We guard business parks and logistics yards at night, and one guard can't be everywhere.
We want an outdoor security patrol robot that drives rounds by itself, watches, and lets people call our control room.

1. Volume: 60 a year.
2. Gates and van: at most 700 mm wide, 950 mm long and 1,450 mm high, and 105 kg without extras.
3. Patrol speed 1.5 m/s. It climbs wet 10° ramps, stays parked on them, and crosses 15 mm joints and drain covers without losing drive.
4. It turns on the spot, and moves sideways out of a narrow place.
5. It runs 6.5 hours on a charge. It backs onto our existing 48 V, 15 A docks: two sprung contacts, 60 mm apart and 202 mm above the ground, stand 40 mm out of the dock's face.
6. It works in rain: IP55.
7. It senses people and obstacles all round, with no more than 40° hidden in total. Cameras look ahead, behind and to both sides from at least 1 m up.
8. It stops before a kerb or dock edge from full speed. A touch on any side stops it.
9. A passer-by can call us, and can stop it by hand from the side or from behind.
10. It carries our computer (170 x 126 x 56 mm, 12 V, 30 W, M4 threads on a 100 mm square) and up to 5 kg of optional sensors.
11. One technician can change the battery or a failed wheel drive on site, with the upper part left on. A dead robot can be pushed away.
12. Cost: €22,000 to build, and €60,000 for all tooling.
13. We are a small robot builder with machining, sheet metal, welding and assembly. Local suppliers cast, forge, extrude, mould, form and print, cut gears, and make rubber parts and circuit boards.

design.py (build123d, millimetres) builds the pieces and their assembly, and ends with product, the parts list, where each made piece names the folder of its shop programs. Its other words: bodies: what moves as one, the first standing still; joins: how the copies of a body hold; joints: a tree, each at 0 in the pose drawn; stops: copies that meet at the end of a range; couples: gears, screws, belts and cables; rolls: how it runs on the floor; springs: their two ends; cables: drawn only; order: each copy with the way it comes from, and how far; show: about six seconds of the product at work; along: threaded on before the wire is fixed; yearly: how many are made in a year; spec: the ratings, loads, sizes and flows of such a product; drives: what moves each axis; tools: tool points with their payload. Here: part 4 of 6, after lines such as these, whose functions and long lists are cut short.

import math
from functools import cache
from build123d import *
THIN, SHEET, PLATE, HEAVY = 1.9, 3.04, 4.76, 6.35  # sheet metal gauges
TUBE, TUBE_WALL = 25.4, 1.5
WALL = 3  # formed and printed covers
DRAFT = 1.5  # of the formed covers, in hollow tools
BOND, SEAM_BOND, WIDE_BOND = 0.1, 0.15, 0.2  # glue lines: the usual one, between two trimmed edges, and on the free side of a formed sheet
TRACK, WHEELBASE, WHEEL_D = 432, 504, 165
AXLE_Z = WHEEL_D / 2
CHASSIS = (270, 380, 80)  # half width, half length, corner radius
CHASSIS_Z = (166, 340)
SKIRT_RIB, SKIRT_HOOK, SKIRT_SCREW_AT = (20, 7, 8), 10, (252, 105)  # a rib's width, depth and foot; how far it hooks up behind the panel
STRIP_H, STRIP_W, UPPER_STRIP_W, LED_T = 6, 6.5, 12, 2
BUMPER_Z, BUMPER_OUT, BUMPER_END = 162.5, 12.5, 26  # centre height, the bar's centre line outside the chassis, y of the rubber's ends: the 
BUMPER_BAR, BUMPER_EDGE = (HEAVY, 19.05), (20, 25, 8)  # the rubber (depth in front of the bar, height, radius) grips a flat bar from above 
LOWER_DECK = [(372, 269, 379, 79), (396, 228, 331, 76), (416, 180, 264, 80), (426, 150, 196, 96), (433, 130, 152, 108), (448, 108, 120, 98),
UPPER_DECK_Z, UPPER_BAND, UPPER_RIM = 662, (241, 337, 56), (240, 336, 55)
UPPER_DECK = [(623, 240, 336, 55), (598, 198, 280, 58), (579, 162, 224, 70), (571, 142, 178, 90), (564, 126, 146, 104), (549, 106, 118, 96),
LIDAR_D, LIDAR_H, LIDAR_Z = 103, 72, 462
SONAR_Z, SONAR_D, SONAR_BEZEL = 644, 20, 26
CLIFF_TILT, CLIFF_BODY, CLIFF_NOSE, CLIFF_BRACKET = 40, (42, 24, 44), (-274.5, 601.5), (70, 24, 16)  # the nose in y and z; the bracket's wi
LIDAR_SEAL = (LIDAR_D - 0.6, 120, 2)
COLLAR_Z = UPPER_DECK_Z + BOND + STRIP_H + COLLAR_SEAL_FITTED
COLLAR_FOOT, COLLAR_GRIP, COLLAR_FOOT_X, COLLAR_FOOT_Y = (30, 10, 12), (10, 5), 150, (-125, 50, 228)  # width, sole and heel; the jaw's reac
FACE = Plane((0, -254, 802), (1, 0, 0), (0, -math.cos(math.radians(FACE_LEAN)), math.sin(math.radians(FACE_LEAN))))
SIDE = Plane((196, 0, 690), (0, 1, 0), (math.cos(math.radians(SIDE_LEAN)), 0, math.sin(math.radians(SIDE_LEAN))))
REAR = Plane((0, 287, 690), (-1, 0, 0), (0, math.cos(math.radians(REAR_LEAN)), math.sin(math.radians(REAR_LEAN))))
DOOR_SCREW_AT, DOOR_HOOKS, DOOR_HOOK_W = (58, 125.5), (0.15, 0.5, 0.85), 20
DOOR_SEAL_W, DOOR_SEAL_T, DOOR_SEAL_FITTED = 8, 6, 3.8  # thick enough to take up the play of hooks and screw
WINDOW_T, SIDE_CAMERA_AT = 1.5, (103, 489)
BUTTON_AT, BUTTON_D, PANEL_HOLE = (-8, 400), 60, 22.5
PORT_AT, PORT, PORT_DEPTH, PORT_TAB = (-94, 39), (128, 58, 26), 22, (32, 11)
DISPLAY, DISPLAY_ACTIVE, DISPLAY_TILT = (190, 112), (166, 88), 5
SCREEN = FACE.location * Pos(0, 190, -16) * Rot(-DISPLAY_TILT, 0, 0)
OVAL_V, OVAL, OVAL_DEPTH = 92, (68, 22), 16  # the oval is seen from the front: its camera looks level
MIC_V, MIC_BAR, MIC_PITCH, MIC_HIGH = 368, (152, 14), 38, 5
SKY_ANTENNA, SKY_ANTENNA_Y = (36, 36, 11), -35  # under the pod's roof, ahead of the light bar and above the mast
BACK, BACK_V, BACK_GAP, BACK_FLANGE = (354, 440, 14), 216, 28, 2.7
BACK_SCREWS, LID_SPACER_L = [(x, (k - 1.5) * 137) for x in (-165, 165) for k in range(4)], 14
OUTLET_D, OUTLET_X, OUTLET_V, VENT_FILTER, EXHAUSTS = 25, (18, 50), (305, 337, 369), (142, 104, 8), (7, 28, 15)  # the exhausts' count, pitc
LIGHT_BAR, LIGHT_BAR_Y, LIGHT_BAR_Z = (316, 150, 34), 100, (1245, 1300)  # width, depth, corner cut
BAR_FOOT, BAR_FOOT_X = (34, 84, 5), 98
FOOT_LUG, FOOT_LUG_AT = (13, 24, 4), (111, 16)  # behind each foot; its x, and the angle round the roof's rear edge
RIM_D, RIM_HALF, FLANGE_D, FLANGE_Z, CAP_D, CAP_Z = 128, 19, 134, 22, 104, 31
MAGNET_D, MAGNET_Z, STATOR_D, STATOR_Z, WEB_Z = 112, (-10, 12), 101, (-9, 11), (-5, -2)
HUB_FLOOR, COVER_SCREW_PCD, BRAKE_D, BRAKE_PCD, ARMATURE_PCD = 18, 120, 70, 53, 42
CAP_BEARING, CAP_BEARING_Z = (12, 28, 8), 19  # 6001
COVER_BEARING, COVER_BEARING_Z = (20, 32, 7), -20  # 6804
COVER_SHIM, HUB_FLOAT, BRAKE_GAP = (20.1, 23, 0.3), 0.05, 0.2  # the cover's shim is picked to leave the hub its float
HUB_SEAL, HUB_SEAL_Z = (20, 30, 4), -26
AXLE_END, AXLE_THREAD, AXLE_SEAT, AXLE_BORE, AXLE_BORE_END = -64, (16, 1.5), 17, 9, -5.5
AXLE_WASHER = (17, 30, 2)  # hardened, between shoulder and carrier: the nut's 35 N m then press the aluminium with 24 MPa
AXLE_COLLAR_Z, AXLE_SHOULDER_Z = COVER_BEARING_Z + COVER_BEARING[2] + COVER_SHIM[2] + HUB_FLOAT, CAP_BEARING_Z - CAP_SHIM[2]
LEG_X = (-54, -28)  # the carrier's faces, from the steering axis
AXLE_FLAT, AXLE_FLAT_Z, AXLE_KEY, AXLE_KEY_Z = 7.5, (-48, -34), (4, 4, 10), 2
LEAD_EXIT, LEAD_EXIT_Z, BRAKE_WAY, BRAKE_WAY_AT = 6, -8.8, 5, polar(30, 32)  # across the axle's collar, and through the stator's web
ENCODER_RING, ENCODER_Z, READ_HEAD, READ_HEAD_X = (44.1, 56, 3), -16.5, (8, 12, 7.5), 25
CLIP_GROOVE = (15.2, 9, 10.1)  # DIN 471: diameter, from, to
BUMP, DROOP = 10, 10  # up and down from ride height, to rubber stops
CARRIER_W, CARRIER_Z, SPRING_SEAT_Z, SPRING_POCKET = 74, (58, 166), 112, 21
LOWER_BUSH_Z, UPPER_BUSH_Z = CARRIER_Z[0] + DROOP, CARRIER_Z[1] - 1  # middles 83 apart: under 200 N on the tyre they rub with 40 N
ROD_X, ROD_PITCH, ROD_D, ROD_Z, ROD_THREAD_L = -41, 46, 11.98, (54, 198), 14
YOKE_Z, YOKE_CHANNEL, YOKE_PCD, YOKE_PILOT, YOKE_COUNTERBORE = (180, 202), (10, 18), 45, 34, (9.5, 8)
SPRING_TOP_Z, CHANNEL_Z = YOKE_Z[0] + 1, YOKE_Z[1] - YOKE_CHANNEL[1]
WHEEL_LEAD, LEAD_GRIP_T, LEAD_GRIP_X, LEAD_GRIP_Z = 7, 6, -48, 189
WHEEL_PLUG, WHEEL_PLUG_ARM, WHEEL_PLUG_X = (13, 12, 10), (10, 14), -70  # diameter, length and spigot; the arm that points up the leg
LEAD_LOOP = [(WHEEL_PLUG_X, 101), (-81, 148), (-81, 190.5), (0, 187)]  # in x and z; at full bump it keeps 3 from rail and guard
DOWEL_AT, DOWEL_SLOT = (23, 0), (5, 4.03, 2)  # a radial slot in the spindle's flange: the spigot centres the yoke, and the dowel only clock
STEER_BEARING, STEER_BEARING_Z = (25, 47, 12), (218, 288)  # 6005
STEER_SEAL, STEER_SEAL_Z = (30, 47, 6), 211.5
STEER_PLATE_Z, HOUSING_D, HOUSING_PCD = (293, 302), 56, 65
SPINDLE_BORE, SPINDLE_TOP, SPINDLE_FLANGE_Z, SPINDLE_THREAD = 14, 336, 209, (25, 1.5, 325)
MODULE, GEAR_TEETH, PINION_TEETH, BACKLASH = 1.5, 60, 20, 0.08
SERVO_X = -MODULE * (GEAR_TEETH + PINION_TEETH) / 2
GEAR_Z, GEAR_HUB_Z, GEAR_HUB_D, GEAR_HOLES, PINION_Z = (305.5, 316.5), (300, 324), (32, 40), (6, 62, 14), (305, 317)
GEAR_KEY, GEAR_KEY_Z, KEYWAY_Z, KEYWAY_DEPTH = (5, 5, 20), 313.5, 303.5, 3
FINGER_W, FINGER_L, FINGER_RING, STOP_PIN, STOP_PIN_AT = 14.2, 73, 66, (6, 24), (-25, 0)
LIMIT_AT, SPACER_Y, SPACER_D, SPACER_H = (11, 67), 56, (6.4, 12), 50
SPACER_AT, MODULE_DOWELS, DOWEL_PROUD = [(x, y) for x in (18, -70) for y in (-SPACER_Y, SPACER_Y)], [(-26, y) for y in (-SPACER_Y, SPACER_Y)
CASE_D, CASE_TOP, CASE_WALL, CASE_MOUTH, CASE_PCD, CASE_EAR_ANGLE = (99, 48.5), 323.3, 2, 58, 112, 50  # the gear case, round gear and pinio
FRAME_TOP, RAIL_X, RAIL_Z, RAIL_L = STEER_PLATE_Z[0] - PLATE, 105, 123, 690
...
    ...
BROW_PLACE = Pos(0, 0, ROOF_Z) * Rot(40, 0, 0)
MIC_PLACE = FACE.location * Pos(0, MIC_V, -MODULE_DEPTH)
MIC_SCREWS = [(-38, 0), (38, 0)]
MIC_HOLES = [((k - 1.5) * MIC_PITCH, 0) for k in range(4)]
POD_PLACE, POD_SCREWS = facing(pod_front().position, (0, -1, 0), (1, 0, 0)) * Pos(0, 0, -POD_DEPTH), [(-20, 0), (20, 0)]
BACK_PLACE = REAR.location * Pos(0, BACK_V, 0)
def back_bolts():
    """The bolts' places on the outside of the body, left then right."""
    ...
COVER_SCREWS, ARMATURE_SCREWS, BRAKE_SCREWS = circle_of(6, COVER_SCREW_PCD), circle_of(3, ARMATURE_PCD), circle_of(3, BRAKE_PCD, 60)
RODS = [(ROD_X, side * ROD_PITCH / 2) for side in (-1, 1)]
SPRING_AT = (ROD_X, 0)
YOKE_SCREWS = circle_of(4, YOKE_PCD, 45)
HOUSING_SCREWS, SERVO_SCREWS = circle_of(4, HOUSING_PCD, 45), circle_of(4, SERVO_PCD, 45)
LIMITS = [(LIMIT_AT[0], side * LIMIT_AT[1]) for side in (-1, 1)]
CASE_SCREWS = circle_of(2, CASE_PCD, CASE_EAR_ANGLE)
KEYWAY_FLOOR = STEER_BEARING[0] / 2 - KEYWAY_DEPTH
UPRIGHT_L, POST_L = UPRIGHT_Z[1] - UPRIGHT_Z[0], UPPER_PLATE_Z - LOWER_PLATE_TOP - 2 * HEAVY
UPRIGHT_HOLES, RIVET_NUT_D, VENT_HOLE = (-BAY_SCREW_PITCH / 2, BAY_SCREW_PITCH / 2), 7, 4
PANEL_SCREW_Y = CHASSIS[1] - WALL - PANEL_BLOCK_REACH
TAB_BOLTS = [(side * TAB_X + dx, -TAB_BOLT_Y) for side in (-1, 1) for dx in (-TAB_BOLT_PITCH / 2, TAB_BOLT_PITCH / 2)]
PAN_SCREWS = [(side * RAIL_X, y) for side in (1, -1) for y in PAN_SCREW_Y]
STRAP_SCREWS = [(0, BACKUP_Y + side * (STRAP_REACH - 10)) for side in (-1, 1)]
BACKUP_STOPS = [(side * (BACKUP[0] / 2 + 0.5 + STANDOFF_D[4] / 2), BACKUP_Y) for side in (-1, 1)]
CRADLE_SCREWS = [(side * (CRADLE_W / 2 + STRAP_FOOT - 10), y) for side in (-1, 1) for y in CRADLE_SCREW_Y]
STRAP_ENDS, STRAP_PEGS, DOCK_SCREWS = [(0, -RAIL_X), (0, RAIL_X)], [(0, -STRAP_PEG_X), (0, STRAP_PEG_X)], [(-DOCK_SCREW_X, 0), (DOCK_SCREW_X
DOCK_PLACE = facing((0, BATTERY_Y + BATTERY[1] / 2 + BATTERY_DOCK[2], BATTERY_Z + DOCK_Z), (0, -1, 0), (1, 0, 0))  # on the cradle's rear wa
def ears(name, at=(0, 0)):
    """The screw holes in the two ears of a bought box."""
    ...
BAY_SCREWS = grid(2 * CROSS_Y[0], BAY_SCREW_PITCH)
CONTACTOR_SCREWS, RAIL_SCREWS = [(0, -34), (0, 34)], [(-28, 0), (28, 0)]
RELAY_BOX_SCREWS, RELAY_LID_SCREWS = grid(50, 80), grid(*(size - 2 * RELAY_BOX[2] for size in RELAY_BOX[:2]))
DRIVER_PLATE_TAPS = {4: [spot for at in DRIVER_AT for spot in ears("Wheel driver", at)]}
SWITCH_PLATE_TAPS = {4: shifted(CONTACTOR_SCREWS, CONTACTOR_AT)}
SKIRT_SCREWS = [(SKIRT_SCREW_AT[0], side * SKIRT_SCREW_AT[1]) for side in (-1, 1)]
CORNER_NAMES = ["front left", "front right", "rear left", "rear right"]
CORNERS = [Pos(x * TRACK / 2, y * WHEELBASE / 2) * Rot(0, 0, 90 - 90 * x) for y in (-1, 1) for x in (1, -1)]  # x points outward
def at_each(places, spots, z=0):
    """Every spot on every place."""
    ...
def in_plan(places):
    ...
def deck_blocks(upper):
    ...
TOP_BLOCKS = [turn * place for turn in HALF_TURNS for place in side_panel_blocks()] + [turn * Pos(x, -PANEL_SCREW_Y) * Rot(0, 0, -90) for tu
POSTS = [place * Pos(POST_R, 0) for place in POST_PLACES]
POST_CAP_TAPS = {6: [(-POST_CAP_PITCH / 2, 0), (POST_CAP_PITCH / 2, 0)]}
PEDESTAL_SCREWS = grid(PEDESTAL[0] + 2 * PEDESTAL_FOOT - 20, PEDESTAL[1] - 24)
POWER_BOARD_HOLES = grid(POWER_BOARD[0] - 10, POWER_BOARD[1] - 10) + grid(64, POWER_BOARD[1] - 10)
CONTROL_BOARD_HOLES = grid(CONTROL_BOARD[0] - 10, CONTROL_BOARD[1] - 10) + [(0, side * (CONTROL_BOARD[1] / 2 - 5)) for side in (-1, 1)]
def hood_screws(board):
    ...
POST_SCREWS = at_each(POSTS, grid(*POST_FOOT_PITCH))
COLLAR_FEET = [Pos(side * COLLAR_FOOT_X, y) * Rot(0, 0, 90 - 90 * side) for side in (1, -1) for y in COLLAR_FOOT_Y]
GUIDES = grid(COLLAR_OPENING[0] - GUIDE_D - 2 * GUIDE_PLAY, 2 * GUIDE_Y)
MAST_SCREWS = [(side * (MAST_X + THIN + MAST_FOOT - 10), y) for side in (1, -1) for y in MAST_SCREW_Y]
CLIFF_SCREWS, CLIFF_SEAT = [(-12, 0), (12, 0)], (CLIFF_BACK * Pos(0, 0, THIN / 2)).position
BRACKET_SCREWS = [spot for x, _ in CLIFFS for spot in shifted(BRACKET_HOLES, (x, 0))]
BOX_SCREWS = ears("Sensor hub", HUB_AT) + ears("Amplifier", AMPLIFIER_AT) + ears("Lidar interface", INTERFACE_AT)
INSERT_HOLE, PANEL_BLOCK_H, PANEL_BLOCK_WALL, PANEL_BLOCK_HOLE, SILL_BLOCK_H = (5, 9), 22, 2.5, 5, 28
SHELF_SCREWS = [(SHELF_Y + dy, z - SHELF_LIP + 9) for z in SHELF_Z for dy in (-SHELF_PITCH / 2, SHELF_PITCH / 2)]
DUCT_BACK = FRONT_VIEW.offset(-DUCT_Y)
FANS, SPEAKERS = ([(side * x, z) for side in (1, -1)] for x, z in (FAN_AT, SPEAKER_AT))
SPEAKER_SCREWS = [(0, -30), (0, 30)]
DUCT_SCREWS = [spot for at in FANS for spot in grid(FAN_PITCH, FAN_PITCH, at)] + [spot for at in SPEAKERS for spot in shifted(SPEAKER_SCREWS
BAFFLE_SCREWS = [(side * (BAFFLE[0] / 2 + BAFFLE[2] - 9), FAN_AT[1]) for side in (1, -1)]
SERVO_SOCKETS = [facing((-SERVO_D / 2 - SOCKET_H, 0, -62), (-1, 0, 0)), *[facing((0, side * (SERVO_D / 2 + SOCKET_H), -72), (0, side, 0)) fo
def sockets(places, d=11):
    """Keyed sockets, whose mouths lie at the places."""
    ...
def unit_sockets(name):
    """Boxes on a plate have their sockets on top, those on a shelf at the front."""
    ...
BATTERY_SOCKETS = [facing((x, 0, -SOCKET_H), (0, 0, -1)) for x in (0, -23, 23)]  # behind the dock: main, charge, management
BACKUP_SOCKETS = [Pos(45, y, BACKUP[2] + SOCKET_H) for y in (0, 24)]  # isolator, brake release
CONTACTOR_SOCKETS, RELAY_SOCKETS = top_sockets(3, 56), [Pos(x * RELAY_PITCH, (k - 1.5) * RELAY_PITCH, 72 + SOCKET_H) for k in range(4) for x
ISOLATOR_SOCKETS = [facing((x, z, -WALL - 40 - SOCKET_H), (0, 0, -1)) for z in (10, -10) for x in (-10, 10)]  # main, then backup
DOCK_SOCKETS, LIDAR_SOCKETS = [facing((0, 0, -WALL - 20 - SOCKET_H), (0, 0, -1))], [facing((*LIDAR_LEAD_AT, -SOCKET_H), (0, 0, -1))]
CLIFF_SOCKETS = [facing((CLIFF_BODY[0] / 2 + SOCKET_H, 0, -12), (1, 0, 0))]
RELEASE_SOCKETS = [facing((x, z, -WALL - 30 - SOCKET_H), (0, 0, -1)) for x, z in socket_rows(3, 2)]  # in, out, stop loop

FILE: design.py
@cache
def make_release_switch():
    """Worked by a key; its body stands behind the panel, whose outside is z = 0."""
    with BuildPart() as switch:
        prism(oblong(34, 34, 4), -WALL - 30, -WALL)
        rounds(CENTRE, 22, -WALL, 9)
        windows([oblong(2, 9)], 2, 9)
        sockets(RELEASE_SOCKETS)
    return switch.part


@cache
def make_contact_block():
    with BuildPart() as block:
        prism(oblong(144, 26, 4), -WALL - 20, -WALL)
        holes([(x, 0) for x in CONTACT_SCREW_X], 4, -WALL - 10, -WALL)
        sockets(DOCK_SOCKETS)
    return block.part


@cache
def make_contact_pad():
    with BuildPart() as pad:
        prism(oblong(*CONTACT_PAD, 2), -WALL, 4)
    return pad.part


@cache
def led_tape(size, strip):
    with BuildPart() as tape:
        prism(plan(*size, strip + BOND), 0.5, STRIP_H - 0.5)
        prism(plan(*size, strip + LED_T), 0, STRIP_H, mode=Mode.SUBTRACT)
    return tape.part


@cache
def make_lidar():
    with BuildPart() as lidar:
        turned([(0, 0), (LIDAR_D, 0, -1), (LIDAR_D, LIDAR_H, 6), (0, LIDAR_H)])
        holes(CENTRE, 6, 0, 12)
        rounds([(-LIDAR_DOWEL_X, 0), (LIDAR_DOWEL_X, 0)], 4, -3, 0)
        sockets(LIDAR_SOCKETS)
    return lidar.part


@cache
def make_sonar():
    """Its rubber sleeve grips in the hole, and has a barb behind the wall."""
    with BuildPart() as sonar:
        turned([(0, -16), (SONAR_D - 0.4, -16, -1), (SONAR_D - 0.4, -8), (SONAR_D + 1.6, -4), (SONAR_D + 0.6, -4), (SONAR_D + 0.6, 0), (SONAR_BEZEL, 0), (SONAR_BEZEL - 3, 1.8), (15, 1.8), (15, 1), (0, 1)])
    return sonar.part


@cache
def make_cliff_sensor():
    """Screwed to its bracket by its back, with its nose in the deck's window."""
    with BuildPart() as sensor:
        prism(oblong(*CLIFF_BODY[:2], 5), -CLIFF_BODY[2], 0)
        holes(CLIFF_SCREWS, 4, -8, 0)
        sockets(CLIFF_SOCKETS)
    return sensor.part


BARREL_L = 26


@cache
def make_camera():
    with BuildPart() as camera:
        turned([(0, -BARREL_L), (22, -BARREL_L, -1), (22, 0), (34, 0), (33, 2), (25, 2), (24, 1), (14, 3, 15), (0, 3)])
    return camera.part


@cache
def make_pod_camera():
    with BuildPart() as camera:
        prism(oblong(48, 28, 4), -2, 0)
        prism(oblong(28, 28, 3), -12, 0)
        turned([(0, 0), (18, 0), (18, 8, -0.5), (14, 8), (12, 7), (0, 7)])
        holes(POD_SCREWS, 3.2, -2, 0)
    return camera.part


@cache
def push_button(head):
    """For a 22.3 panel hole."""
    with BuildPart() as button:
        turned([(0, -38), (21, -38), (21, -16), (22, -16), (22, 0), (30, 0), (30, 4), (head, 4), (head, 10, 3), (head / 2, 12, head), (0, 12)])
    return button.part


@cache
def make_service_socket():
    with BuildPart() as socket:
        turned([(0, -18), (22, -18, -1), (22, 0), (28, 0), (28, 8, -1), (18, 8), (18, 2), (0, 2)])
    return socket.part


DISPLAY_FLANGE_Z = -WALL - 6
DISPLAY_SOCKETS = [facing((x, 0, DISPLAY_FLANGE_Z - 8 - SOCKET_H), (0, 0, -1)) for x in (-10, 10)]


@cache
def make_display():
    with BuildPart() as display:
        prism(oblong(*DISPLAY, 2), DISPLAY_FLANGE_Z - 8, 0)
        prism(oblong(DISPLAY[0] + 25, DISPLAY[1] - 18, 3), DISPLAY_FLANGE_Z - 1.5, DISPLAY_FLANGE_Z)
        holes(DISPLAY_SCREWS, 3.2, DISPLAY_FLANGE_Z - 1.5, DISPLAY_FLANGE_Z)
        prism(oblong(*DISPLAY_ACTIVE), -1, 0, mode=Mode.SUBTRACT)
        sockets(DISPLAY_SOCKETS)
    return display.part


@cache
def make_display_glass():
    with BuildPart() as glass:
        prism(oblong(*DISPLAY_ACTIVE), -1, 0)
    return glass.part


@cache
def make_face_camera():
    with BuildPart() as camera:
        prism(oblong(98, OVAL[1] + 4, 4), -2, 0)
        prism(oblong(OVAL[0], OVAL[1], 4), -14, 0)
        prism(oblong(OVAL[0] - 1, OVAL[1] - 1, OVAL[1] / 2 - 1), 0, OVAL_DEPTH - 7)
        rounds([(-16, 0), (16, 0)], 13, 0, OVAL_DEPTH - 6)
        holes(OVAL_SCREWS, 3.2, -2, 0)
    return camera.part


@cache
def make_microphone_bar():
    with BuildPart() as bar:
        prism(oblong(128, 12, 2), -2, 0)
        rounds(MIC_HOLES, 6, 0, MIC_HIGH)
        holes(MIC_SCREWS, 3.2, -2, 0)
    return bar.part


@cache
def make_fan():
    """It blows along +z."""
    with BuildPart() as fan:
        prism(oblong(80, 80, 4), 0, FAN_T)
        holes(CENTRE, 76, 0, FAN_T)
        rounds(CENTRE, 32, 0, 23)
        with BuildSketch():
            with PolarLocations(27, 4, 45):
                Rectangle(25, 4)
        extrude(amount=2)
        with PolarLocations(25, 7):
            with Locations((0, 0, 13)):
                Box(21, 20, 1.5, rotation=(45, 0, 0))
        holes(grid(FAN_PITCH, FAN_PITCH), 4.3, 0, FAN_T)
    return fan.part


@cache
def make_speaker():
    with BuildPart() as speaker:
        turned([(0, 8), (14, 8), (SPEAKER_D - 6, 0), (SPEAKER_D, 0), (SPEAKER_D, 4), (32, 14), (32, 24), (0, 24)])
        for at in SPEAKER_SCREWS:
            prism(oblong(12, 13, 3, at), 0, 4)
        holes(SPEAKER_SCREWS, 4, 0, 4)
    return speaker.part


# ================================================================ where each copy stands
HERE = [Pos(0, 0, 0)]
WHEELS = [corner * Pos(0, 0, AXLE_Z) * Rot(0, 90, 0) for corner in CORNERS]  # z runs outward along the axle
SERVOS = at_each(CORNERS, [(SERVO_X, 0)])
PINIONS = [servo * Rot(0, 0, 180 / PINION_TEETH) for servo in SERVOS]
END_PANELS = [turn * Pos(0, WALL - CHASSIS[1], 0) * FRONT_VIEW.location for turn in HALF_TURNS]
BAYS = [turn * Plane.YZ.offset(RAIL_X + TUBE / 2).location * Pos(0, BAY_Z) for turn in HALF_TURNS]
BUMPERS = [turn * Pos(0, 0, BUMPER_Z) for turn in HALF_TURNS]
ALONG_Y, ALONG_X = Rot(90, 0, 0) * Rot(0, 0, -90), Rot(0, 90, 0)  # a tube's holes then look down
SIDES = [SIDE.location, mirrored(SIDE.location)]
SHELVES = [Pos(0, SHELF_Y, z) for z in SHELF_Z]
LIGHT_BAR_PLACE = Pos(0, LIGHT_BAR_Y, LIGHT_BAR_Z[0])
TRAYS = [turn * Pos(0, -y, FRAME_TOP + THIN) for turn, y in zip(HALF_TURNS, (POWER_BOARD_Y, CONTROL_BOARD_Y))]


def turned_over(places):
    return [place * FLIP for place in places]


def raised(places, z):
    return [place * Pos(0, 0, z) for place in places]


def on_both_sides(places):
    return [*places, *map(mirrored, places)]


AT = {}  # piece: the places of its copies, corner by corner or side by side

# hub wheels
AT |= {name: WHEELS for name in ("Hub shell", "Hub cover", "Tyre", "Axle", "Stator", "Brake magnet")}
AT |= {name: raised(WHEELS, CAP_BEARING_Z) for name in ("Cap bearing inner ring", "Cap bearing outer ring")}
AT |= {name: raised(WHEELS, COVER_BEARING_Z) for name in ("Cover bearing inner ring", "Cover bearing outer ring")}
AT["Magnet ring"], AT["Hub seal"], AT["Brake armature"] = raised(WHEELS, MAGNET_Z[0]), raised(WHEELS, HUB_SEAL_Z), raised(WHEELS, HUB_FLOOR)
AT["Encoder ring"], AT["Sensor board"] = raised(WHEELS, ENCODER_Z), at_each(WHEELS, [(READ_HEAD_X, 0)], WEB_Z[0])
AT["Cap shim"], AT["Cover shim"] = raised(WHEELS, AXLE_SHOULDER_Z), raised(WHEELS, AXLE_COLLAR_Z - COVER_SHIM[2])
AT["Stator key"], AT["Stator clip"] = at_each(WHEELS, [(5.5, 0)], AXLE_KEY_Z), raised(WHEELS, CLIP_GROOVE[1])
AT["Cover screw"] = turned_over(at_each(WHEELS, COVER_SCREWS, -FLANGE_Z))
AT["Armature screw"] = turned_over(at_each(WHEELS, ARMATURE_SCREWS, HUB_FLOOR - 3))

AT["Brake screw"] = turned_over(at_each(WHEELS, BRAKE_SCREWS, WEB_Z[0]))
AT["Axle washer"], AT["Axle nut"] = raised(WHEELS, LEG_X[1] - AXLE_WASHER[2]), turned_over(raised(WHEELS, LEG_X[0]))

# suspension
AT |= {name: CORNERS for name in ("Carrier", "Yoke", "Spindle", "Bearing sleeve", "Bearing housing", "Steering plate", "Steering gear", "Gear case")}
AT["Axle set screw"] = turned_over(at_each(CORNERS, [SPRING_AT], AXLE_Z - AXLE_FLAT - 16))
AT["Upper bush"], AT["Lower bush"] = at_each(CORNERS, RODS, UPPER_BUSH_Z), turned_over(at_each(CORNERS, RODS, LOWER_BUSH_Z))
AT["Spring"], AT["Bump pad"] = at_each(CORNERS, [SPRING_AT], SPRING_SEAT_Z), at_each(CORNERS, RODS, CARRIER_Z[1])
AT["Guide rod"], AT["Buffer"] = at_each(CORNERS, RODS, ROD_Z[0]), at_each(CORNERS, RODS, ROD_Z[0] + DROOP)
AT["Rod washer"] = turned_over(AT["Guide rod"])
AT["Rod end screw"], AT["Rod top screw"] = raised(AT["Rod washer"], 1.6), at_each(CORNERS, RODS, YOKE_Z[1])
AT["Yoke screw"] = turned_over(at_each(CORNERS, YOKE_SCREWS, YOKE_Z[0] + YOKE_COUNTERBORE[1]))
AT["Yoke dowel"] = at_each(CORNERS, [DOWEL_AT], YOKE_Z[1] - 7)
AT["Lead grip"] = [corner * Plane.YZ.offset(LEAD_GRIP_X).location * Pos(0, CHANNEL_Z) for corner in CORNERS]
AT["Wheel plug"], AT["Lead bush"] = CORNERS, raised(CORNERS, LOWER_PLATE_TOP)

# steering
AT |= {f"{where} bearing {side} ring": raised(CORNERS, z) for where, z in zip(("Lower", "Upper"), STEER_BEARING_Z) for side in ("inner", "outer")}
AT["Steering seal"], AT["Housing screw"] = raised(CORNERS, STEER_SEAL_Z), at_each(CORNERS, HOUSING_SCREWS, STEER_PLATE_Z[1])
AT["Gear key"], AT["Stop pin"] = at_each(CORNERS, [(KEYWAY_FLOOR, 0)], GEAR_KEY_Z), at_each(CORNERS, [STOP_PIN_AT], GEAR_Z[0])
AT["Stop finger"], AT["Locknut"] = raised(CORNERS, GEAR_HUB_Z[1]), raised(CORNERS, GEAR_HUB_Z[1] + SHEET)
AT["Steering servo"], AT["Servo screw"] = raised(SERVOS, STEER_PLATE_Z[0]), at_each(SERVOS, SERVO_SCREWS, STEER_PLATE_Z[1])
AT["Servo shaft"], AT["Pinion"] = raised(PINIONS, STEER_PLATE_Z[0]), PINIONS
AT["Pinion washer"], AT["Pinion screw"] = raised(PINIONS, PINION_Z[1]), raised(PINIONS, PINION_Z[1] + 1)
AT["Limit switch"], AT["Spacer"] = at_each(CORNERS, LIMITS, STEER_PLATE_Z[1]), at_each(CORNERS, SPACER_AT, STEER_PLATE_Z[1])
AT["Case screw"] = at_each(CORNERS, CASE_SCREWS, STEER_PLATE_Z[1] + CASE_WALL)
AT["Module dowel"], AT["Module bolt"] = at_each(CORNERS, MODULE_DOWELS, STEER_PLATE_Z[0] - DOWEL_PROUD), turned_over(at_each(CORNERS, SPACER_AT, FRAME_TOP))

# frame
CROSSINGS = [way * y for way in (-1, 1) for y in CROSS_Y]
AT["Lower rail"] = [Pos(side * RAIL_X, 0, RAIL_Z + TUBE / 2) * ALONG_Y for side in (1, -1)]
AT["Upright"] = [Pos(side * RAIL_X, y, BAY_Z) * Rot(0, 0, -90 if y == -CROSS_Y[1] else 90 - 90 * side) for side in (1, -1) for y in CROSSINGS]  # the front pair's holes look forward
AT["Cross tube"] = [Pos(0, y, FRAME_TOP - TUBE / 2) * ALONG_X * Rot(0, 0, math.copysign(90, y)) for y in CROSSINGS]
AT["Long tie"] = [Pos(side * RAIL_X, 0, FRAME_TOP - TUBE / 2) * ALONG_Y for side in (1, -1)]
AT["Short tie"] = [Pos(side * RAIL_X, way * WHEELBASE / 2, FRAME_TOP - TUBE / 2) * ALONG_Y for side in (1, -1) for way in (-1, 1)]
AT["Module pad"] = [corner * Pos(PAD_AT[0], side * PAD_AT[1], FRAME_TOP) * Rot(0, 0, 90 - 90 * side) for corner in CORNERS for side in (1, -1)]
AT["Nose plate"] = raised(HALF_TURNS, UPRIGHT_Z[0])
AT["Pan rivet nut"], AT["Bay rivet nut"] = turned_over(at_each(HERE, PAN_SCREWS, RAIL_Z)), at_each(BAYS, BAY_SCREWS)
AT["Tray rivet nut"] = [turn * facing((x, -NOSE_Y[0], FRAME_TOP - TUBE / 2), (0, -1, 0)) for turn in HALF_TURNS for x in TRAY_SCREW_X]
AT["Bumper bar"] = AT["Bumper edge"] = BUMPERS
AT["Bumper cap"] = [bumper * BUMPER_START for bumper in BUMPERS]
AT["Mirrored bumper cap"] = [bumper * Pos(-2 * BUMPER_START.position.X, 0) * BUMPER_START * Rot(0, 180, 0) for bumper in BUMPERS]
AT["Bumper tab"] = [turn * side for turn in HALF_TURNS for side in (Pos(0, 0, NOSE_TOP), Pos(0, 0, NOSE_TOP + HEAVY) * Rot(0, 180, 0))]
AT["Bumper bolt"] = turned_over(at_each(HALF_TURNS, TAB_BOLTS, UPRIGHT_Z[0]))

# batteries and switchgear
AT["Belly pan"], AT["Battery cradle"], AT["Battery"] = raised(HERE, RAIL_Z), HERE, [Pos(0, BATTERY_Y, BATTERY_Z)]
AT["Battery dock"], AT["Dock screw"] = [DOCK_PLACE], turned_over(at_each([DOCK_PLACE], DOCK_SCREWS, -THIN))
AT["Backup battery"] = AT["Backup strap"] = [Pos(0, BACKUP_Y, RAIL_Z)]
AT["Battery strap"] = [facing((0, -NOSE_Y[0], BAY_Z + z), (0, -1, 0), (0, 0, 1)) for z in UPRIGHT_HOLES]
AT["Strap rivet nut"], AT["Battery screw"] = at_each(AT["Battery strap"], STRAP_ENDS), at_each(AT["Battery strap"], STRAP_ENDS, PLATE)
AT["Strap pad"] = at_each(AT["Battery strap"], [(0, -STRAP_PAD_X), (0, STRAP_PAD_X)], -FOAM_T) + raised(AT["Backup strap"], BACKUP[2] + FOAM_FITTED - FOAM_T)
AT["Strap nut"], AT["Strap screw"] = turned_over(at_each(HERE, STRAP_SCREWS, RAIL_Z - THIN)), at_each(HERE, STRAP_SCREWS, RAIL_Z + THIN)
AT["Cradle nut"], AT["Cradle screw"] = turned_over(at_each(HERE, CRADLE_SCREWS, RAIL_Z - THIN)), at_each(HERE, CRADLE_SCREWS, RAIL_Z + THIN)
AT["Battery stop"], AT["Backup stop"] = turned_over(at_each(AT["Battery strap"], STRAP_PEGS, PLATE)), at_each(HERE, BACKUP_STOPS, RAIL_Z - THIN)
AT["Splash guard"] = HALF_TURNS
AT |= {name: [Pos(*at, GUARD_Z[0] + THIN) * Rot(0, 0, 90)] for name, at in GUARD_UNITS.items()}
AT["Fuse block"] = [HALF_TURNS[1] * AT["Brake chopper"][0]]
AT["Guard screw"] = [place for name in (*GUARD_UNITS, "Fuse block") for place in at_each(AT[name], ears(name), 2)]
AT["Guard nut"] = turned_over(raised(AT["Guard screw"], -2 - THIN))
AT["Pan screw"], AT["Bay screw"] = raised(AT["Pan rivet nut"], THIN), raised(AT["Bay rivet nut"], PLATE + THIN)
AT["Driver plate"], AT["Switchgear plate"] = BAYS[:1], BAYS[1:]
AT["Wheel driver"], AT["Driver screw"] = at_each(BAYS[:1], DRIVER_AT, PLATE), at_each(BAYS[:1], DRIVER_PLATE_TAPS[4], PLATE + 2)
AT["Contactor"], AT["Switchgear screw"] = at_each(BAYS[1:], [CONTACTOR_AT], PLATE), at_each(BAYS[1:], SWITCH_PLATE_TAPS[4], PLATE + 2)
AT["Relay box"] = AT["Relay box seal"] = AT["Relay box lid"] = at_each(BAYS[1:], [RELAY_AT], PLATE)
AT["DIN rail"] = AT["Safety relay"] = raised(AT["Relay box"], RELAY_RAIL_Z)
AT["Rail screw"], AT["Relay box screw"] = at_each(AT["DIN rail"], RAIL_SCREWS, 1), turned_over(at_each(AT["Relay box"], RELAY_BOX_SCREWS, -PLATE))
AT["Relay lid screw"], AT["Relay grommet"] = (at_each(AT["Relay box"], spots, RELAY_BOX_H) for spots in (RELAY_LID_SCREWS, in_plan(RELAY_SOCKETS)))

# boards, on their trays
for name, tray in zip(("Power", "Controller"), TRAYS):
    AT |= {f"{name} {piece}": [tray] for piece in ("tray", "hood", "gasket")} | {f"{name} board": raised([tray], BOARD_POST_L - THIN)}
AT["Board standoff"] = at_each(TRAYS[:1], POWER_BOARD_HOLES, -THIN) + at_each(TRAYS[1:], CONTROL_BOARD_HOLES, -THIN)
AT["Hood standoff"] = at_each(TRAYS[:1], hood_screws(POWER_BOARD), -THIN) + at_each(TRAYS[1:], hood_screws(CONTROL_BOARD), -THIN)
AT["Board screw"], AT["Hood screw"] = raised(AT["Board standoff"], BOARD_POST_L + BOARD_T), raised(AT["Hood standoff"], HOOD_POST_L + HOOD_WALL)
AT["Hood grommet"] = at_each(TRAYS[:1], POWER_PLUGS.values(), HOOD_H) + at_each(TRAYS[1:], [CONTROL_PLUGS["power"]], HOOD_H)
AT["Signal grommet"] = at_each(TRAYS[1:], [at for name, at in CONTROL_PLUGS.items() if name != "power"], HOOD_H)
AT["Thermal pad"], AT["Tray screw"] = at_each(TRAYS[:1], [(0, THERMAL_PAD_Y)]), raised(AT["Tray rivet nut"], THIN)

# chassis covers
AT["Side panel"], AT["Front panel"], AT["Rear panel"] = HALF_TURNS, END_PANELS[:1], END_PANELS[1:]
AT["Skirt"] = [turn * Plane.YZ.offset(CHASSIS[0] + BOND).location for turn in HALF_TURNS]
AT["Skirt rib"] = at_each(HALF_TURNS, [(0, y) for _, y in SKIRT_SCREWS])
AT["Skirt nut"], AT["Skirt screw"] = at_each(HALF_TURNS, SKIRT_SCREWS, GUARD_Z[0] + THIN), turned_over(at_each(HALF_TURNS, SKIRT_SCREWS, GUARD_Z[0] - SKIRT_RIB[2]))
AT["Panel standoff"], AT["Panel block"] = turned_over(raised(TOP_BLOCKS, LOWER_PLATE_TOP)), raised(TOP_BLOCKS, LOWER_PLATE_TOP - PANEL_POST_L)
AT["Panel screw"] = raised(AT["Panel standoff"], PANEL_POST_L + PANEL_BLOCK_WALL)
AT["Sill block"] = AT["Sill insert"] = [turn * Pos(0, -PANEL_SCREW_Y, NOSE_TOP) * Rot(0, 0, -90) * FLIP for turn in HALF_TURNS]
AT["Sill screw"] = raised(AT["Sill block"], HEAVY)
AT["Isolator"], AT["Contact block"] = at_each(END_PANELS[1:], [(0, ISOLATOR_Z)], WALL), at_each(END_PANELS[1:], [(0, CONTACT_Z)], WALL)
AT["Isolator nut"] = AT["Isolator"]
AT["Release switch"] = AT["Release nut"] = at_each(END_PANELS[1:], [(RELEASE_X, ISOLATOR_Z)], WALL)
AT["Contact pad"], AT["Contact screw"] = (at_each(AT["Contact block"], [(x, 0) for x in row]) for row in (CONTACT_X, CONTACT_SCREW_X))

# waist
AT |= {name: HERE for name in ("Lower deck", "Upper deck", "Deck cover", "Collar", "Left body half", "Right body half", "Left cheek", "Right cheek")}
AT["Lower plate"], AT["Upper plate"] = raised(HERE, LOWER_PLATE_Z), raised(HERE, UPPER_PLATE_Z)
AT["Edge trim"] = at_each(HALF_TURNS, [(BAY_WINDOW_X, 0)], LOWER_PLATE_Z)
AT["Module nut"] = raised(AT["Spacer"], SPACER_H + PLATE)
AT["Post grommet"] = turned_over(raised(POSTS, LOWER_PLATE_Z)) + raised(POSTS, UPPER_PLATE_TOP)
AT["Post foot"], AT["Post"], AT["Post cap"] = (raised(POSTS, z) for z in (LOWER_PLATE_TOP, LOWER_PLATE_TOP + HEAVY + POST_L / 2, UPPER_PLATE_Z - HEAVY))
AT["Post nut"], AT["Post foot screw"] = turned_over(raised(POST_SCREWS, LOWER_PLATE_Z)), raised(POST_SCREWS, LOWER_PLATE_TOP + HEAVY)
AT["Post top screw"] = at_each(POSTS, POST_CAP_TAPS[6], UPPER_PLATE_TOP)
AT["Lidar pedestal"], AT["Pedestal screw"] = raised(HERE, LOWER_PLATE_TOP), at_each(HERE, PEDESTAL_SCREWS, LOWER_PLATE_TOP + SHEET)
AT["Lidar"], AT["Lidar screw"] = raised(HERE, LIDAR_Z), turned_over(raised(HERE, LIDAR_Z - SHEET))
AT["Lower diffuser"], AT["Upper diffuser"] = raised(HALF_TURNS, CHASSIS_Z[1] + BOND), raised(HALF_TURNS, UPPER_DECK_Z + BOND)
AT["Lower LED tape"], AT["Upper LED tape"] = AT["Lower diffuser"][:1], AT["Upper diffuser"][:1]
AT["Deck block"] = turned_over(raised(deck_blocks(False), LOWER_PLATE_TOP)) + raised(deck_blocks(True), UPPER_PLATE_Z)
AT["Deck insert"], AT["Deck screw"] = AT["Deck block"], raised(AT["Deck block"], PLATE)
AT["Pillar"] = POST_PLACES
AT["Pillar foot A"] = AT["Pillar head A"] = POST_PLACES[:2]
AT["Pillar foot B"] = AT["Pillar head B"] = POST_PLACES[2:]
AT["Lidar seal"] = raised(HERE, LOWER_DECK[-1][0] - WALL - WIDE_BOND - LIDAR_SEAL[2]) + raised(HERE, UPPER_DECK[-1][0] + WALL + WIDE_BOND)
AT["Sonar"], AT["Cliff bracket"] = sonar_places(), [Pos(x, 0) for x, _ in CLIFFS]
AT["Cliff sensor"] = [bracket * CLIFF_BACK * turn for bracket, turn in zip(AT["Cliff bracket"], HALF_TURNS)]
AT["Cliff screw"], AT["Bracket screw"] = at_each(AT["Cliff sensor"], CLIFF_SCREWS, THIN), turned_over(at_each(HERE, BRACKET_SCREWS, UPPER_PLATE_Z - THIN))

# mast
AT["Mast screw"], AT["Shelf"] = at_each(HERE, MAST_SCREWS, UPPER_PLATE_TOP + THIN), SHELVES
AT["Shelf screw"] = [facing((side * (MAST_X + THIN), y, z), (side, 0, 0)) for y, z in SHELF_SCREWS for side in (1, -1)]
AT["Shelf nut"] = turned_over(raised(AT["Shelf screw"], -2 * THIN))
AT["Mast nut"] = turned_over(raised(back_bolts(), -WALL - BOND - THIN))
AT["Computer"] = SHELVES[:1]
AT |= {name: at_each([SHELVES[k]], [(side * VESA / 2, 0)]) for name, k, side in (("Network switch", 1, 1), ("Router", 1, -1), ("Positioning unit", 2, 1), ("Antenna", 2, -1))}
AT["Equipment screw"] = turned_over(at_each(SHELVES, grid(VESA, VESA), -THIN))
AT["Sensor hub"], AT["Amplifier"], AT["Lidar interface"] = (at_each(HERE, [at], UPPER_PLATE_TOP) for at in (HUB_AT, AMPLIFIER_AT, INTERFACE_AT))
AT["Box screw"] = at_each(HERE, BOX_SCREWS, UPPER_PLATE_TOP + 2)
AT["Collar guide"], AT["Guide screw"] = at_each(HERE, GUIDES, UPPER_PLATE_TOP), at_each(HERE, GUIDES, UPPER_PLATE_TOP + GUIDE_SEAT)
AT["Collar foot"], AT["Collar nut"] = raised(COLLAR_FEET, UPPER_PLATE_TOP), turned_over(raised(COLLAR_FEET, UPPER_PLATE_Z))
AT["Collar screw"], AT["Collar seal"] = raised(AT["Collar foot"], COLLAR_FOOT[1]), raised(HERE, COLLAR_Z)

# upper body
AT["Face seal"], AT["Brow seal"], AT["Satellite antenna"] = HERE, HERE, [pod_ceiling(SKY_ANTENNA_Y)]
AT["Face"], AT["Face hatch"], AT["Brow"] = [FACE.location], [FACE.location], [BROW_PLACE]
AT["Vent duct"] = AT["Vent baffle"] = HERE
AT["Duct nut"] = at_each([DUCT_BACK.location], DUCT_SCREWS, THIN) + turned_over(at_each([DUCT_BACK.location], BAFFLE_SCREWS))
AT["Baffle screw"] = at_each([DUCT_BACK.location], BAFFLE_SCREWS, 2 * THIN)
AT["Fan"], AT["Speaker"] = (turned_over(at_each([DUCT_BACK.location], spots)) for spots in (FANS, SPEAKERS))
AT["Fan screw"], AT["Speaker screw"] = at_each(AT["Fan"], grid(FAN_PITCH, FAN_PITCH), FAN_T), at_each(AT["Speaker"], SPEAKER_SCREWS, 4)
AT["Left side door"], AT["Right side door"] = [DOOR_FLOOR], [mirrored(DOOR_FLOOR)]
AT["Door seal"] = [DOOR_FLOOR, mirrored(DOOR_FLOOR) * Pos(0, 0, DOOR_SEAL_T) * Rot(0, 180, 0)]
AT["Door rivet nut"] = on_both_sides([DOOR_FLOOR * Pos(*DOOR_SCREW_AT)])
AT["Door screw"] = raised(AT["Door rivet nut"], 5)
AT["Face screw"] = turned_over(on_both_sides(raised(FRONT_SCREWS, -WALL)))
AT["Head window"] = [SIDES[0], SIDES[1] * Pos(0, 0, WINDOW_T) * Rot(0, 180, 0)]
AT["Pod window"] = AT["Pod glass"] = [pod_front()]
AT["Camera"], AT["Pod camera"] = [*on_both_sides([SIDE.location * Pos(*SIDE_CAMERA_AT, WINDOW_T)]), NAPE_HOLE], [POD_PLACE]
AT["Camera nut"] = turned_over([place * Pos(0, 0, -WALL - WINDOW_T * (k != 2)) for k, place in enumerate(AT["Camera"])])
AT["Call button"], AT["Stop button"] = on_both_sides([SIDE.location * Pos(*BUTTON_AT)]), [mirrored(NAPE_HOLE)]
AT["Port flap"] = AT["Port cup"] = [SIDE.location * Pos(*PORT_AT)]
AT["Service socket"] = raised(AT["Port cup"], -PORT_DEPTH)
AT["Button nut"], AT["Socket nut"] = (turned_over(raised(places, -WALL)) for places in (AT["Call button"] + AT["Stop button"], AT["Service socket"]))
AT["Display"] = AT["Display glass"] = [SCREEN]
AT["Face camera"], AT["Microphone bar"] = [OVAL_PLACE], [MIC_PLACE]
AT["Display screw"] = turned_over(at_each([SCREEN], DISPLAY_SCREWS, DISPLAY_FLANGE_Z - 1.5))
AT["Module screw"] = turned_over(at_each([OVAL_PLACE], OVAL_SCREWS, -2) + at_each([MIC_PLACE], MIC_SCREWS, -2) + at_each([POD_PLACE], POD_SCREWS, -2))
AT["Light bar base"] = AT["Red lens"] = [LIGHT_BAR_PLACE]
AT["Blue lens"] = [LIGHT_BAR_PLACE * HALF_TURNS[1]]
AT["Bar foot"], AT["Mirrored bar foot"] = [FOOT_PLACE], [mirrored(FOOT_PLACE)]
AT["Bar nut"] = turned_over(raised(on_both_sides([FOOT_PLACE]), -WALL - 0.25))
AT["Lug screw"], AT["Lug nut"] = raised(on_both_sides([LUG_BOLT]), FOOT_LUG[2]), turned_over(raised(on_both_sides([LUG_BOLT]), -WALL - 0.35))
AT["Foot screw"] = [LIGHT_BAR_PLACE * end * Pos(0, 0, BAR_FOOT[0]) for end in RAIL_ENDS]
AT["Back tray"], AT["Back lid"] = [BACK_PLACE], [BACK_PLACE * Pos(0, 0, BACK_GAP + WALL)]
AT["Back bolt"] = raised(back_bolts(), WALL)
AT["Lid spacer"], AT["Flange screw"] = at_each([BACK_PLACE], BACK_SCREWS, BACK_GAP + BACK_FLANGE), turned_over(at_each([BACK_PLACE], BACK_SCREWS, BACK_GAP))
AT["Lid screw"], AT["Vent filter"] = raised(AT["Lid spacer"], LID_SPACER_L + WALL), [REAR.location * Pos(0, OUTLET_V[1], WALL - VENT_FILTER[0] / 2 * tan(DRAFT))]


# ================================================================ cables
# Each is tied to the frame every 150 and has a service loop at trays, rear panel and upper body; plugs, ties and loops are left off
BEND, TWIST_BEND = 3.3, 5.5  # radius of a bend, in diameters; the wider one where a lead twists
SOCKETS = {**{name: unit_sockets(name) for name in UNITS}, "Battery dock": BATTERY_SOCKETS, "Backup battery": BACKUP_SOCKETS, "Contactor": CONTACTOR_SOCKETS, "Safety relay": RELAY_SOCKETS,
           "Isolator": ISOLATOR_SOCKETS, "Steering servo": SERVO_SOCKETS, "Display": DISPLAY_SOCKETS, "Lidar": LIDAR_SOCKETS, "Cliff sensor": CLIFF_SOCKETS, "Contact block": DOCK_SOCKETS,
           "Release switch": RELEASE_SOCKETS,
           "Power board": {name: Pos(x, y, BOARD_T) for name, (x, y) in POWER_PLUGS.items()}, "Controller board": {name: Pos(x, y, BOARD_T) for name, (x, y) in CONTROL_PLUGS.items()}}
# Where the moulded-in leads leave their pieces.
SOCKETS |= {name: [Pos(0, 0, z) * FLIP] for name, z in (("Sonar", -16), ("Camera", -BARREL_L), ("Service socket", -18), ("Face camera", -14), ("Microphone bar", -2))}
SOCKETS |= {name: [Pos(x, y, -38) * FLIP for x, y in ((-5, 0), (5, 0), (0, 6))] for name in ("Call button", "Stop button")} | {"Satellite antenna": [Pos(12, -12, -SKY_ANTENNA[2]) * FLIP]}
SOCKETS |= {"Fan": [Pos(0, 0, 23)], "Speaker": [Pos(0, 0, 24)], "Light bar base": [Pos(*BAR_STUDS[0], -BAR_STUD_L) * FLIP], "Limit switch": [facing((-5.5, 0, 5), (-1, 0, 0))],
            "Bumper edge": [facing((x, BUMPER_BAR[0] / 2 - CHASSIS[1] - BUMPER_OUT, -11.6), (0, 1, 0)) for x in (-142, 142)], "Pod camera": [facing((0, -14, -7), (0, -1, 0))],
            **{name: [facing((x - LED_T, -30, STRIP_H / 2), (-1, 0, 0))] for name, x in (("Lower LED tape", CHASSIS[0] - STRIP_W), ("Upper LED tape", UPPER_RIM[0] - UPPER_STRIP_W))}}
POST_FEET, POST_TOPS = turned_over(raised(POSTS, LOWER_PLATE_TOP)), raised(POSTS, UPPER_PLATE_Z - 3)

SPINDLE_TOPS = raised(CORNERS, SPINDLE_TOP)


def socket(name, which=0, copy=1):
    return AT[name][copy - 1] * SOCKETS[name][which]


def way(start, out, *corners):
    """Straight out of one socket, through corners, and straight into another: start, out, corners, into, end."""
    *corners, into, end = corners
    return [start.position, (start * Pos(0, 0, out)).position, *map(Vector, corners), (end * Pos(0, 0, into)).position, end.position]


def cable(d, *ways, finish="black rubber", body=lambda point: "chassis", bend=lambda point: BEND):
    """Rounds the corners of ways that follow each other, and gives points with their directions."""
    corners = sum(ways, [])
    through = [(corners[0], (corners[1] - corners[0]).normalized())]
    for before, corner, after in zip(corners, corners[1:], corners[2:]):
        a, b = (corner - before).normalized(), (after - corner).normalized()
        angle = a.get_angle(b)
        if angle > 0.5:
            reach, middle = bend(corner) * d * tan(angle / 2), bend(corner) * d * (1 / math.cos(math.radians(angle / 2)) - 1)
            through += [(corner - a * reach, a), *[(corner + (b - a).normalized() * middle, (a + b).normalized())] * (angle > 45), (corner + b * reach, b)]
    through.append((corners[-1], (corners[-1] - corners[-2]).normalized()))
    return {"d": d, "finish": finish, "through": [[body(point), [round(v, 2) for v in point], [round(v, 4) for v in direction]] for point, direction in through]}


def wheel_lead(k, *rest):
    """Phases, Hall sensors, encoder and brake: from the plug on the axle, round a bow that takes the spring travel, up the spindle and through the bush over it.

    It arches over the lower plate to the driver at the bay's far end, and has no tie between yoke and plug: 600 or more share the twist, at 150 degrees a metre at most.
    """
    plug = AXLE_Z + WHEEL_PLUG_ARM[1]
    corners = [(CORNERS[k] * Pos(x, 0, z)).position for x, z in ((WHEEL_PLUG_X, plug), *LEAD_LOOP)]
    body = lambda point: f"{CORNER_NAMES[k]} leg" if point.Z < plug + 10 else f"{CORNER_NAMES[k]} steering" if point.Z < SPINDLE_FLANGE_Z and abs(point.Y) > CROSS_Y[0] else "chassis"
    return cable(WHEEL_LEAD, corners, way(SPINDLE_TOPS[k], *rest), body=body, bend=lambda point: BEND if point in corners else TWIST_BEND)


def hub_leads(k):
    """The wheel's lead parts in the axle's collar: phases and Hall sensors leave on one side, encoder and brake on the other."""
    lead = lambda d, *corners: cable(d, [(WHEELS[k] * Pos(*corner)).position for corner in corners], body=lambda point: f"{CORNER_NAMES[k]} leg")
    z = LEAD_EXIT_Z
    return [lead(WHEEL_LEAD, (0, 0, AXLE_END + WHEEL_PLUG[2]), (0, 0, z)), lead(5, (0, 0, z), (-14, 0, z), (-34, 12, z)), lead(3, (0, -1.2, z), (READ_HEAD_X - READ_HEAD[0] / 2, -1.2, z)),
            lead(2, (0, 1.5, z), (16, 1.5, z), (*BRAKE_WAY_AT, z), (*BRAKE_WAY_AT, WEB_Z[1]))]


def limit_lead(k, side):
    """Along the steering plate, and down to the servo's limit input."""
    near = (2 * side - 1) * 46
    corners = [(CORNERS[k] * Pos(-91, near, z)).position for z in (STEER_PLATE_Z[1] + 5, STEER_PLATE_Z[0] - 72)]
    return cable(3, way(socket("Limit switch", 0, 2 * k + side + 1), LIMIT_AT[0] - 5.5 + 91, *corners, 20, socket("Steering servo", 1 + side, k + 1)))


ORANGE = "#d8661c rubber"
CABLES = [
    # wheel motors
    wheel_lead(0, 56, (194, -220, 395), (111, -73, 395), 87, socket("Wheel driver", 0, 2)),
    wheel_lead(1, 56, (-182, -232, 395), (131, -41, 370), 61, socket("Wheel driver", 2, 2)),
    wheel_lead(2, 56, (195, 219, 395), (122, 102, 395), (245, -28, 269), 16, socket("Wheel driver", 6)),
    wheel_lead(3, 56, (-182, 232, 395), (129, 41, 369), (199, -18, 294), 39, socket("Wheel driver", 4)),
    # up the posts: supply, CAN bus, stop button, lidar
    cable(6, way(socket("Power board", "upper body"), 52, 27, POST_FEET[2]),
          way(POST_TOPS[2], 21, (117, -182, 674), (97, -153, 694), 47, socket("Sensor hub", 8))),
    cable(4, way(socket("Controller board", "upper body"), 47, 20, POST_FEET[0]),
          way(POST_TOPS[0], 15, (134, 234, 691), (64, 21, 739), 18, socket("Sensor hub", 17))),
    cable(4, way(socket("Safety relay"), 31, (-224, -175, 336), 19, POST_FEET[1]),
          way(POST_TOPS[1], 20, (-151, -209, 670), (-123, -155, 691), (-86, -4, 993), (-79, 22, 1044), 5, socket("Stop button"))),
    cable(4, way(socket("Stop button", 1), 18, 7, socket("Call button", 1))),
    cable(5, way(socket("Call button", 2), 12, 12, socket("Call button", 2, 2))),
    cable(6, way(socket("Lidar"), 16, (-94, 224, 341), 26, POST_FEET[3]),
          way(POST_TOPS[3], 21, (-135, 234, 682), (-110, 166, 696), (-76, 118, 703), 23, socket("Lidar interface"))),
    cable(5, way(socket("Lidar interface", 1), 20, 29, socket("Network switch"))),
    # 48 V
    cable(9, way(socket("Battery dock"), 8, 16, socket("Isolator", 1)), finish=ORANGE),
    cable(9, way(socket("Isolator"), 90, (-112, 168, 319), 14, socket("Fuse block")), finish=ORANGE),
    cable(8, way(socket("Fuse block", 1), 33, 25, socket("Contactor", 1)), finish=ORANGE),
    cable(8, way(socket("Contactor", 2), 31, (-236, 60, 224), 14, socket("Fuse block", 2)), finish=ORANGE),
    cable(8, way(socket("Fuse block", 4), 9, (-228, 45, 224), (-118, 21, 307), (122, -39, 301), 61, socket("Wheel driver", 2)), finish=ORANGE),
    cable(8, way(socket("Fuse block", 3), 12, (-120, 96, 306), (122, 85, 301), 70, socket("Wheel driver", 3, 2)), finish=ORANGE),
    cable(6, way(socket("Fuse block", 5), 8, (-226, 35, 253), (-210, 1, 278), (-143, -142, 370), 69, socket("Power board", "drive in")), finish=ORANGE),
    cable(6, way(socket("Fuse block", 6), 14, (-66, -206, 358), 51, socket("Power board", "logic in")), finish=ORANGE),
    cable(7, way(socket("Contact block"), 3, (-19, 224, 201), 5, socket("Battery dock", 1)), finish=ORANGE),
    cable(6, way(socket("Wheel driver", 3), 30, 25, socket("Brake chopper")), finish=ORANGE),
    # steering servos: 24 V and CAN
    cable(6, way(socket("Power board", "servo 1"), 53, (-124, -333, 326), (-147, -360, 259), 37, socket("Steering servo", 0, 2))),
    cable(6, way(socket("Power board", "servo 2"), 52, (-65, 31, 315), (-82, 187, 245), 15, socket("Steering servo", 0, 4))),
    cable(6, way(socket("Power board", "servo 3"), 52, (31, 29, 311), (81, 186, 245), 13, socket("Steering servo", 0, 3))),
    cable(6, way(socket("Power board", "servo 4"), 50, (78, -332, 336), (147, -362, 260), 36, socket("Steering servo"))),
    # chassis control and stop circuit
    cable(6, way(socket("Backup battery"), 17, 7, socket("Isolator", 2))),
    cable(6, way(socket("Isolator", 3), 6, (47, 172, 247), (66, 93, 313), 51, socket("Power board", "backup"))),
    cable(6, way(socket("Power board", "controller"), 50, (41, -46, 336), 49, socket("Controller board", "power"))),
    cable(4, way(socket("Controller board", "driver 1"), 53, (151, 3, 294), 17, socket("Wheel driver", 1))),
    cable(4, way(socket("Controller board", "driver 2"), 57, (149, 134, 285), 20, socket("Wheel driver", 6, 2))),
    cable(4, way(socket("Controller board", "battery"), 64, (3, 216, 332), 19, socket("Battery dock", 2))),
    cable(4, way(socket("Controller board", "relay"), 54, (-23, 221, 354), (-169, 65, 286), 45, socket("Safety relay", 3))),
    cable(4, way(socket("Safety relay", 2), 33, (-204, -11, 196), 6, socket("Contactor"))),
    cable(4, way(socket("Safety relay", 5), 27, (-230, -87, 263), (-117, -85, 312), (146, -109, 293), 20, socket("Wheel driver", 0))),
    cable(4, way(socket("Safety relay", 6), 33, (-223, -73, 266), (-37, -20, 345), (152, 25, 285), 19, socket("Wheel driver", 1, 2))),
    cable(4, way(socket("Safety relay", 7), 56, (-105, 123, 325), 55, socket("Release switch", 2))),
    cable(4, way(socket("Bumper edge"), 40, (-183, -346, 203), (-250, -267, 244), (-259, -212, 259), (-257, -151, 271), 24, socket("Safety relay", 1))),
    cable(4, way(socket("Bumper edge", 1, 2), 32, (-113, 264, 204), (-177, 170, 251), (-204, 122, 304), (-227, 20, 269), 31, socket("Safety relay", 4))),
    cable(4, way(socket("Controller board", "strip"), 42, (159, 273, 344), 16, socket("Lower LED tape"))),
    # brake release
    cable(5, way(socket("Backup battery", 1), 12, 7, socket("Release switch"))),
    cable(5, way(socket("Release switch", 1), 67, (70, 209, 272), (125, 174, 321), 11, socket("Release converter", 2))),
    cable(4, way(socket("Release converter"), 20, 22, socket("Wheel driver", 5))),
    cable(4, way(socket("Release converter", 1), 20, 22, socket("Wheel driver", 4, 2))),
    # from the sensor hub
    cable(5, way(socket("Sensor hub", 13), 10, 7, socket("Computer", 1))),
    cable(5, way(socket("Sensor hub", 15), 7, 10, socket("Network switch", 2))),
    cable(5, way(socket("Sensor hub", 11), 11, 16, socket("Router"))),
    cable(5, way(socket("Sensor hub", 4), 8, 16, socket("Display"))),
    cable(5, way(socket("Sensor hub", 16), 17, (44, -29, 837), 10, socket("Light bar base"))),
    cable(5, way(socket("Sensor hub", 3), 21, (-20, -102, 718), 22, socket("Amplifier"))),
    cable(4, way(socket("Sensor hub", 12), 7, 5, socket("Computer"))),
    cable(3, way(socket("Sensor hub", 5), 20, 96, socket("Sonar"))),
    cable(3, way(socket("Sensor hub", 14), 11, (2, 160, 685), 24, socket("Sonar", 0, 2))),
    cable(3, way(socket("Sensor hub", 9), 18, (173, -87, 653), 6, socket("Sonar", 0, 3))),
    cable(3, way(socket("Sensor hub", 18), 18, (69, 262, 646), 9, socket("Sonar", 0, 4))),
    cable(3, way(socket("Sensor hub"), 18, (-176, -87, 653), 6, socket("Sonar", 0, 5))),
    cable(3, way(socket("Sensor hub", 10), 16, (-97, -89, 711), (-149, 121, 656), 9, socket("Sonar", 0, 6))),
    cable(3, way(socket("Sensor hub", 6), 20, (70, -203, 653), 32, socket("Cliff sensor"))),
    cable(3, way(socket("Sensor hub", 2), 21, (-69, -202, 654), 31, socket("Cliff sensor", 0, 2))),
    cable(3, way(socket("Sensor hub", 7), 5, (41, -113, 709), 8, socket("Fan"))),
    cable(3, way(socket("Sensor hub", 1), 3, (-53, -118, 735), 8, socket("Fan", 0, 2))),
    cable(4, way(socket("Sensor hub", 19), 25, 17, socket("Upper LED tape"))),
    # from the computer
    cable(5, way(socket("Computer", 6), 23, 23, socket("Network switch", 3))),
    cable(5, way(socket("Computer", 4), 18, 176, socket("Display", 1))),
    cable(4, way(socket("Computer", 2), 4, 57, socket("Face camera"))),
    cable(4, way(socket("Computer", 3), 11, 11, socket("Microphone bar"))),
    cable(4, way(socket("Computer", 7), 12, (72, 0, 945), 10, socket("Positioning unit", 1))),
    cable(4, way(socket("Computer", 5), 7, (3, 27, 804), 4, socket("Amplifier", 3))),
    cable(3, way(socket("Computer", 8), 10, 11, socket("Call button"))),
    # network, antennas and speakers
    cable(5, way(socket("Computer", 9), 10, (46, 10, 850), 29, socket("Router", 2))),
    cable(5, way(socket("Network switch", 4), 63, 21, socket("Service socket"))),
    cable(5, way(socket("Network switch", 8), 20, (106, 42, 1031), 17, socket("Camera"))),
    cable(5, way(socket("Network switch", 5), 20, (-44, 48, 1070), 10, socket("Camera", 0, 2))),
    cable(5, way(socket("Network switch", 7), 20, (49, 43, 1055), 6, socket("Camera", 0, 3))),
    cable(5, way(socket("Network switch", 6), 24, 13, socket("Pod camera"))),
    cable(4, way(socket("Router", 1), 20, 20, socket("Antenna"))),
    cable(3, way(socket("Positioning unit"), 4, (37, 30, 1052), 23, socket("Satellite antenna"))),
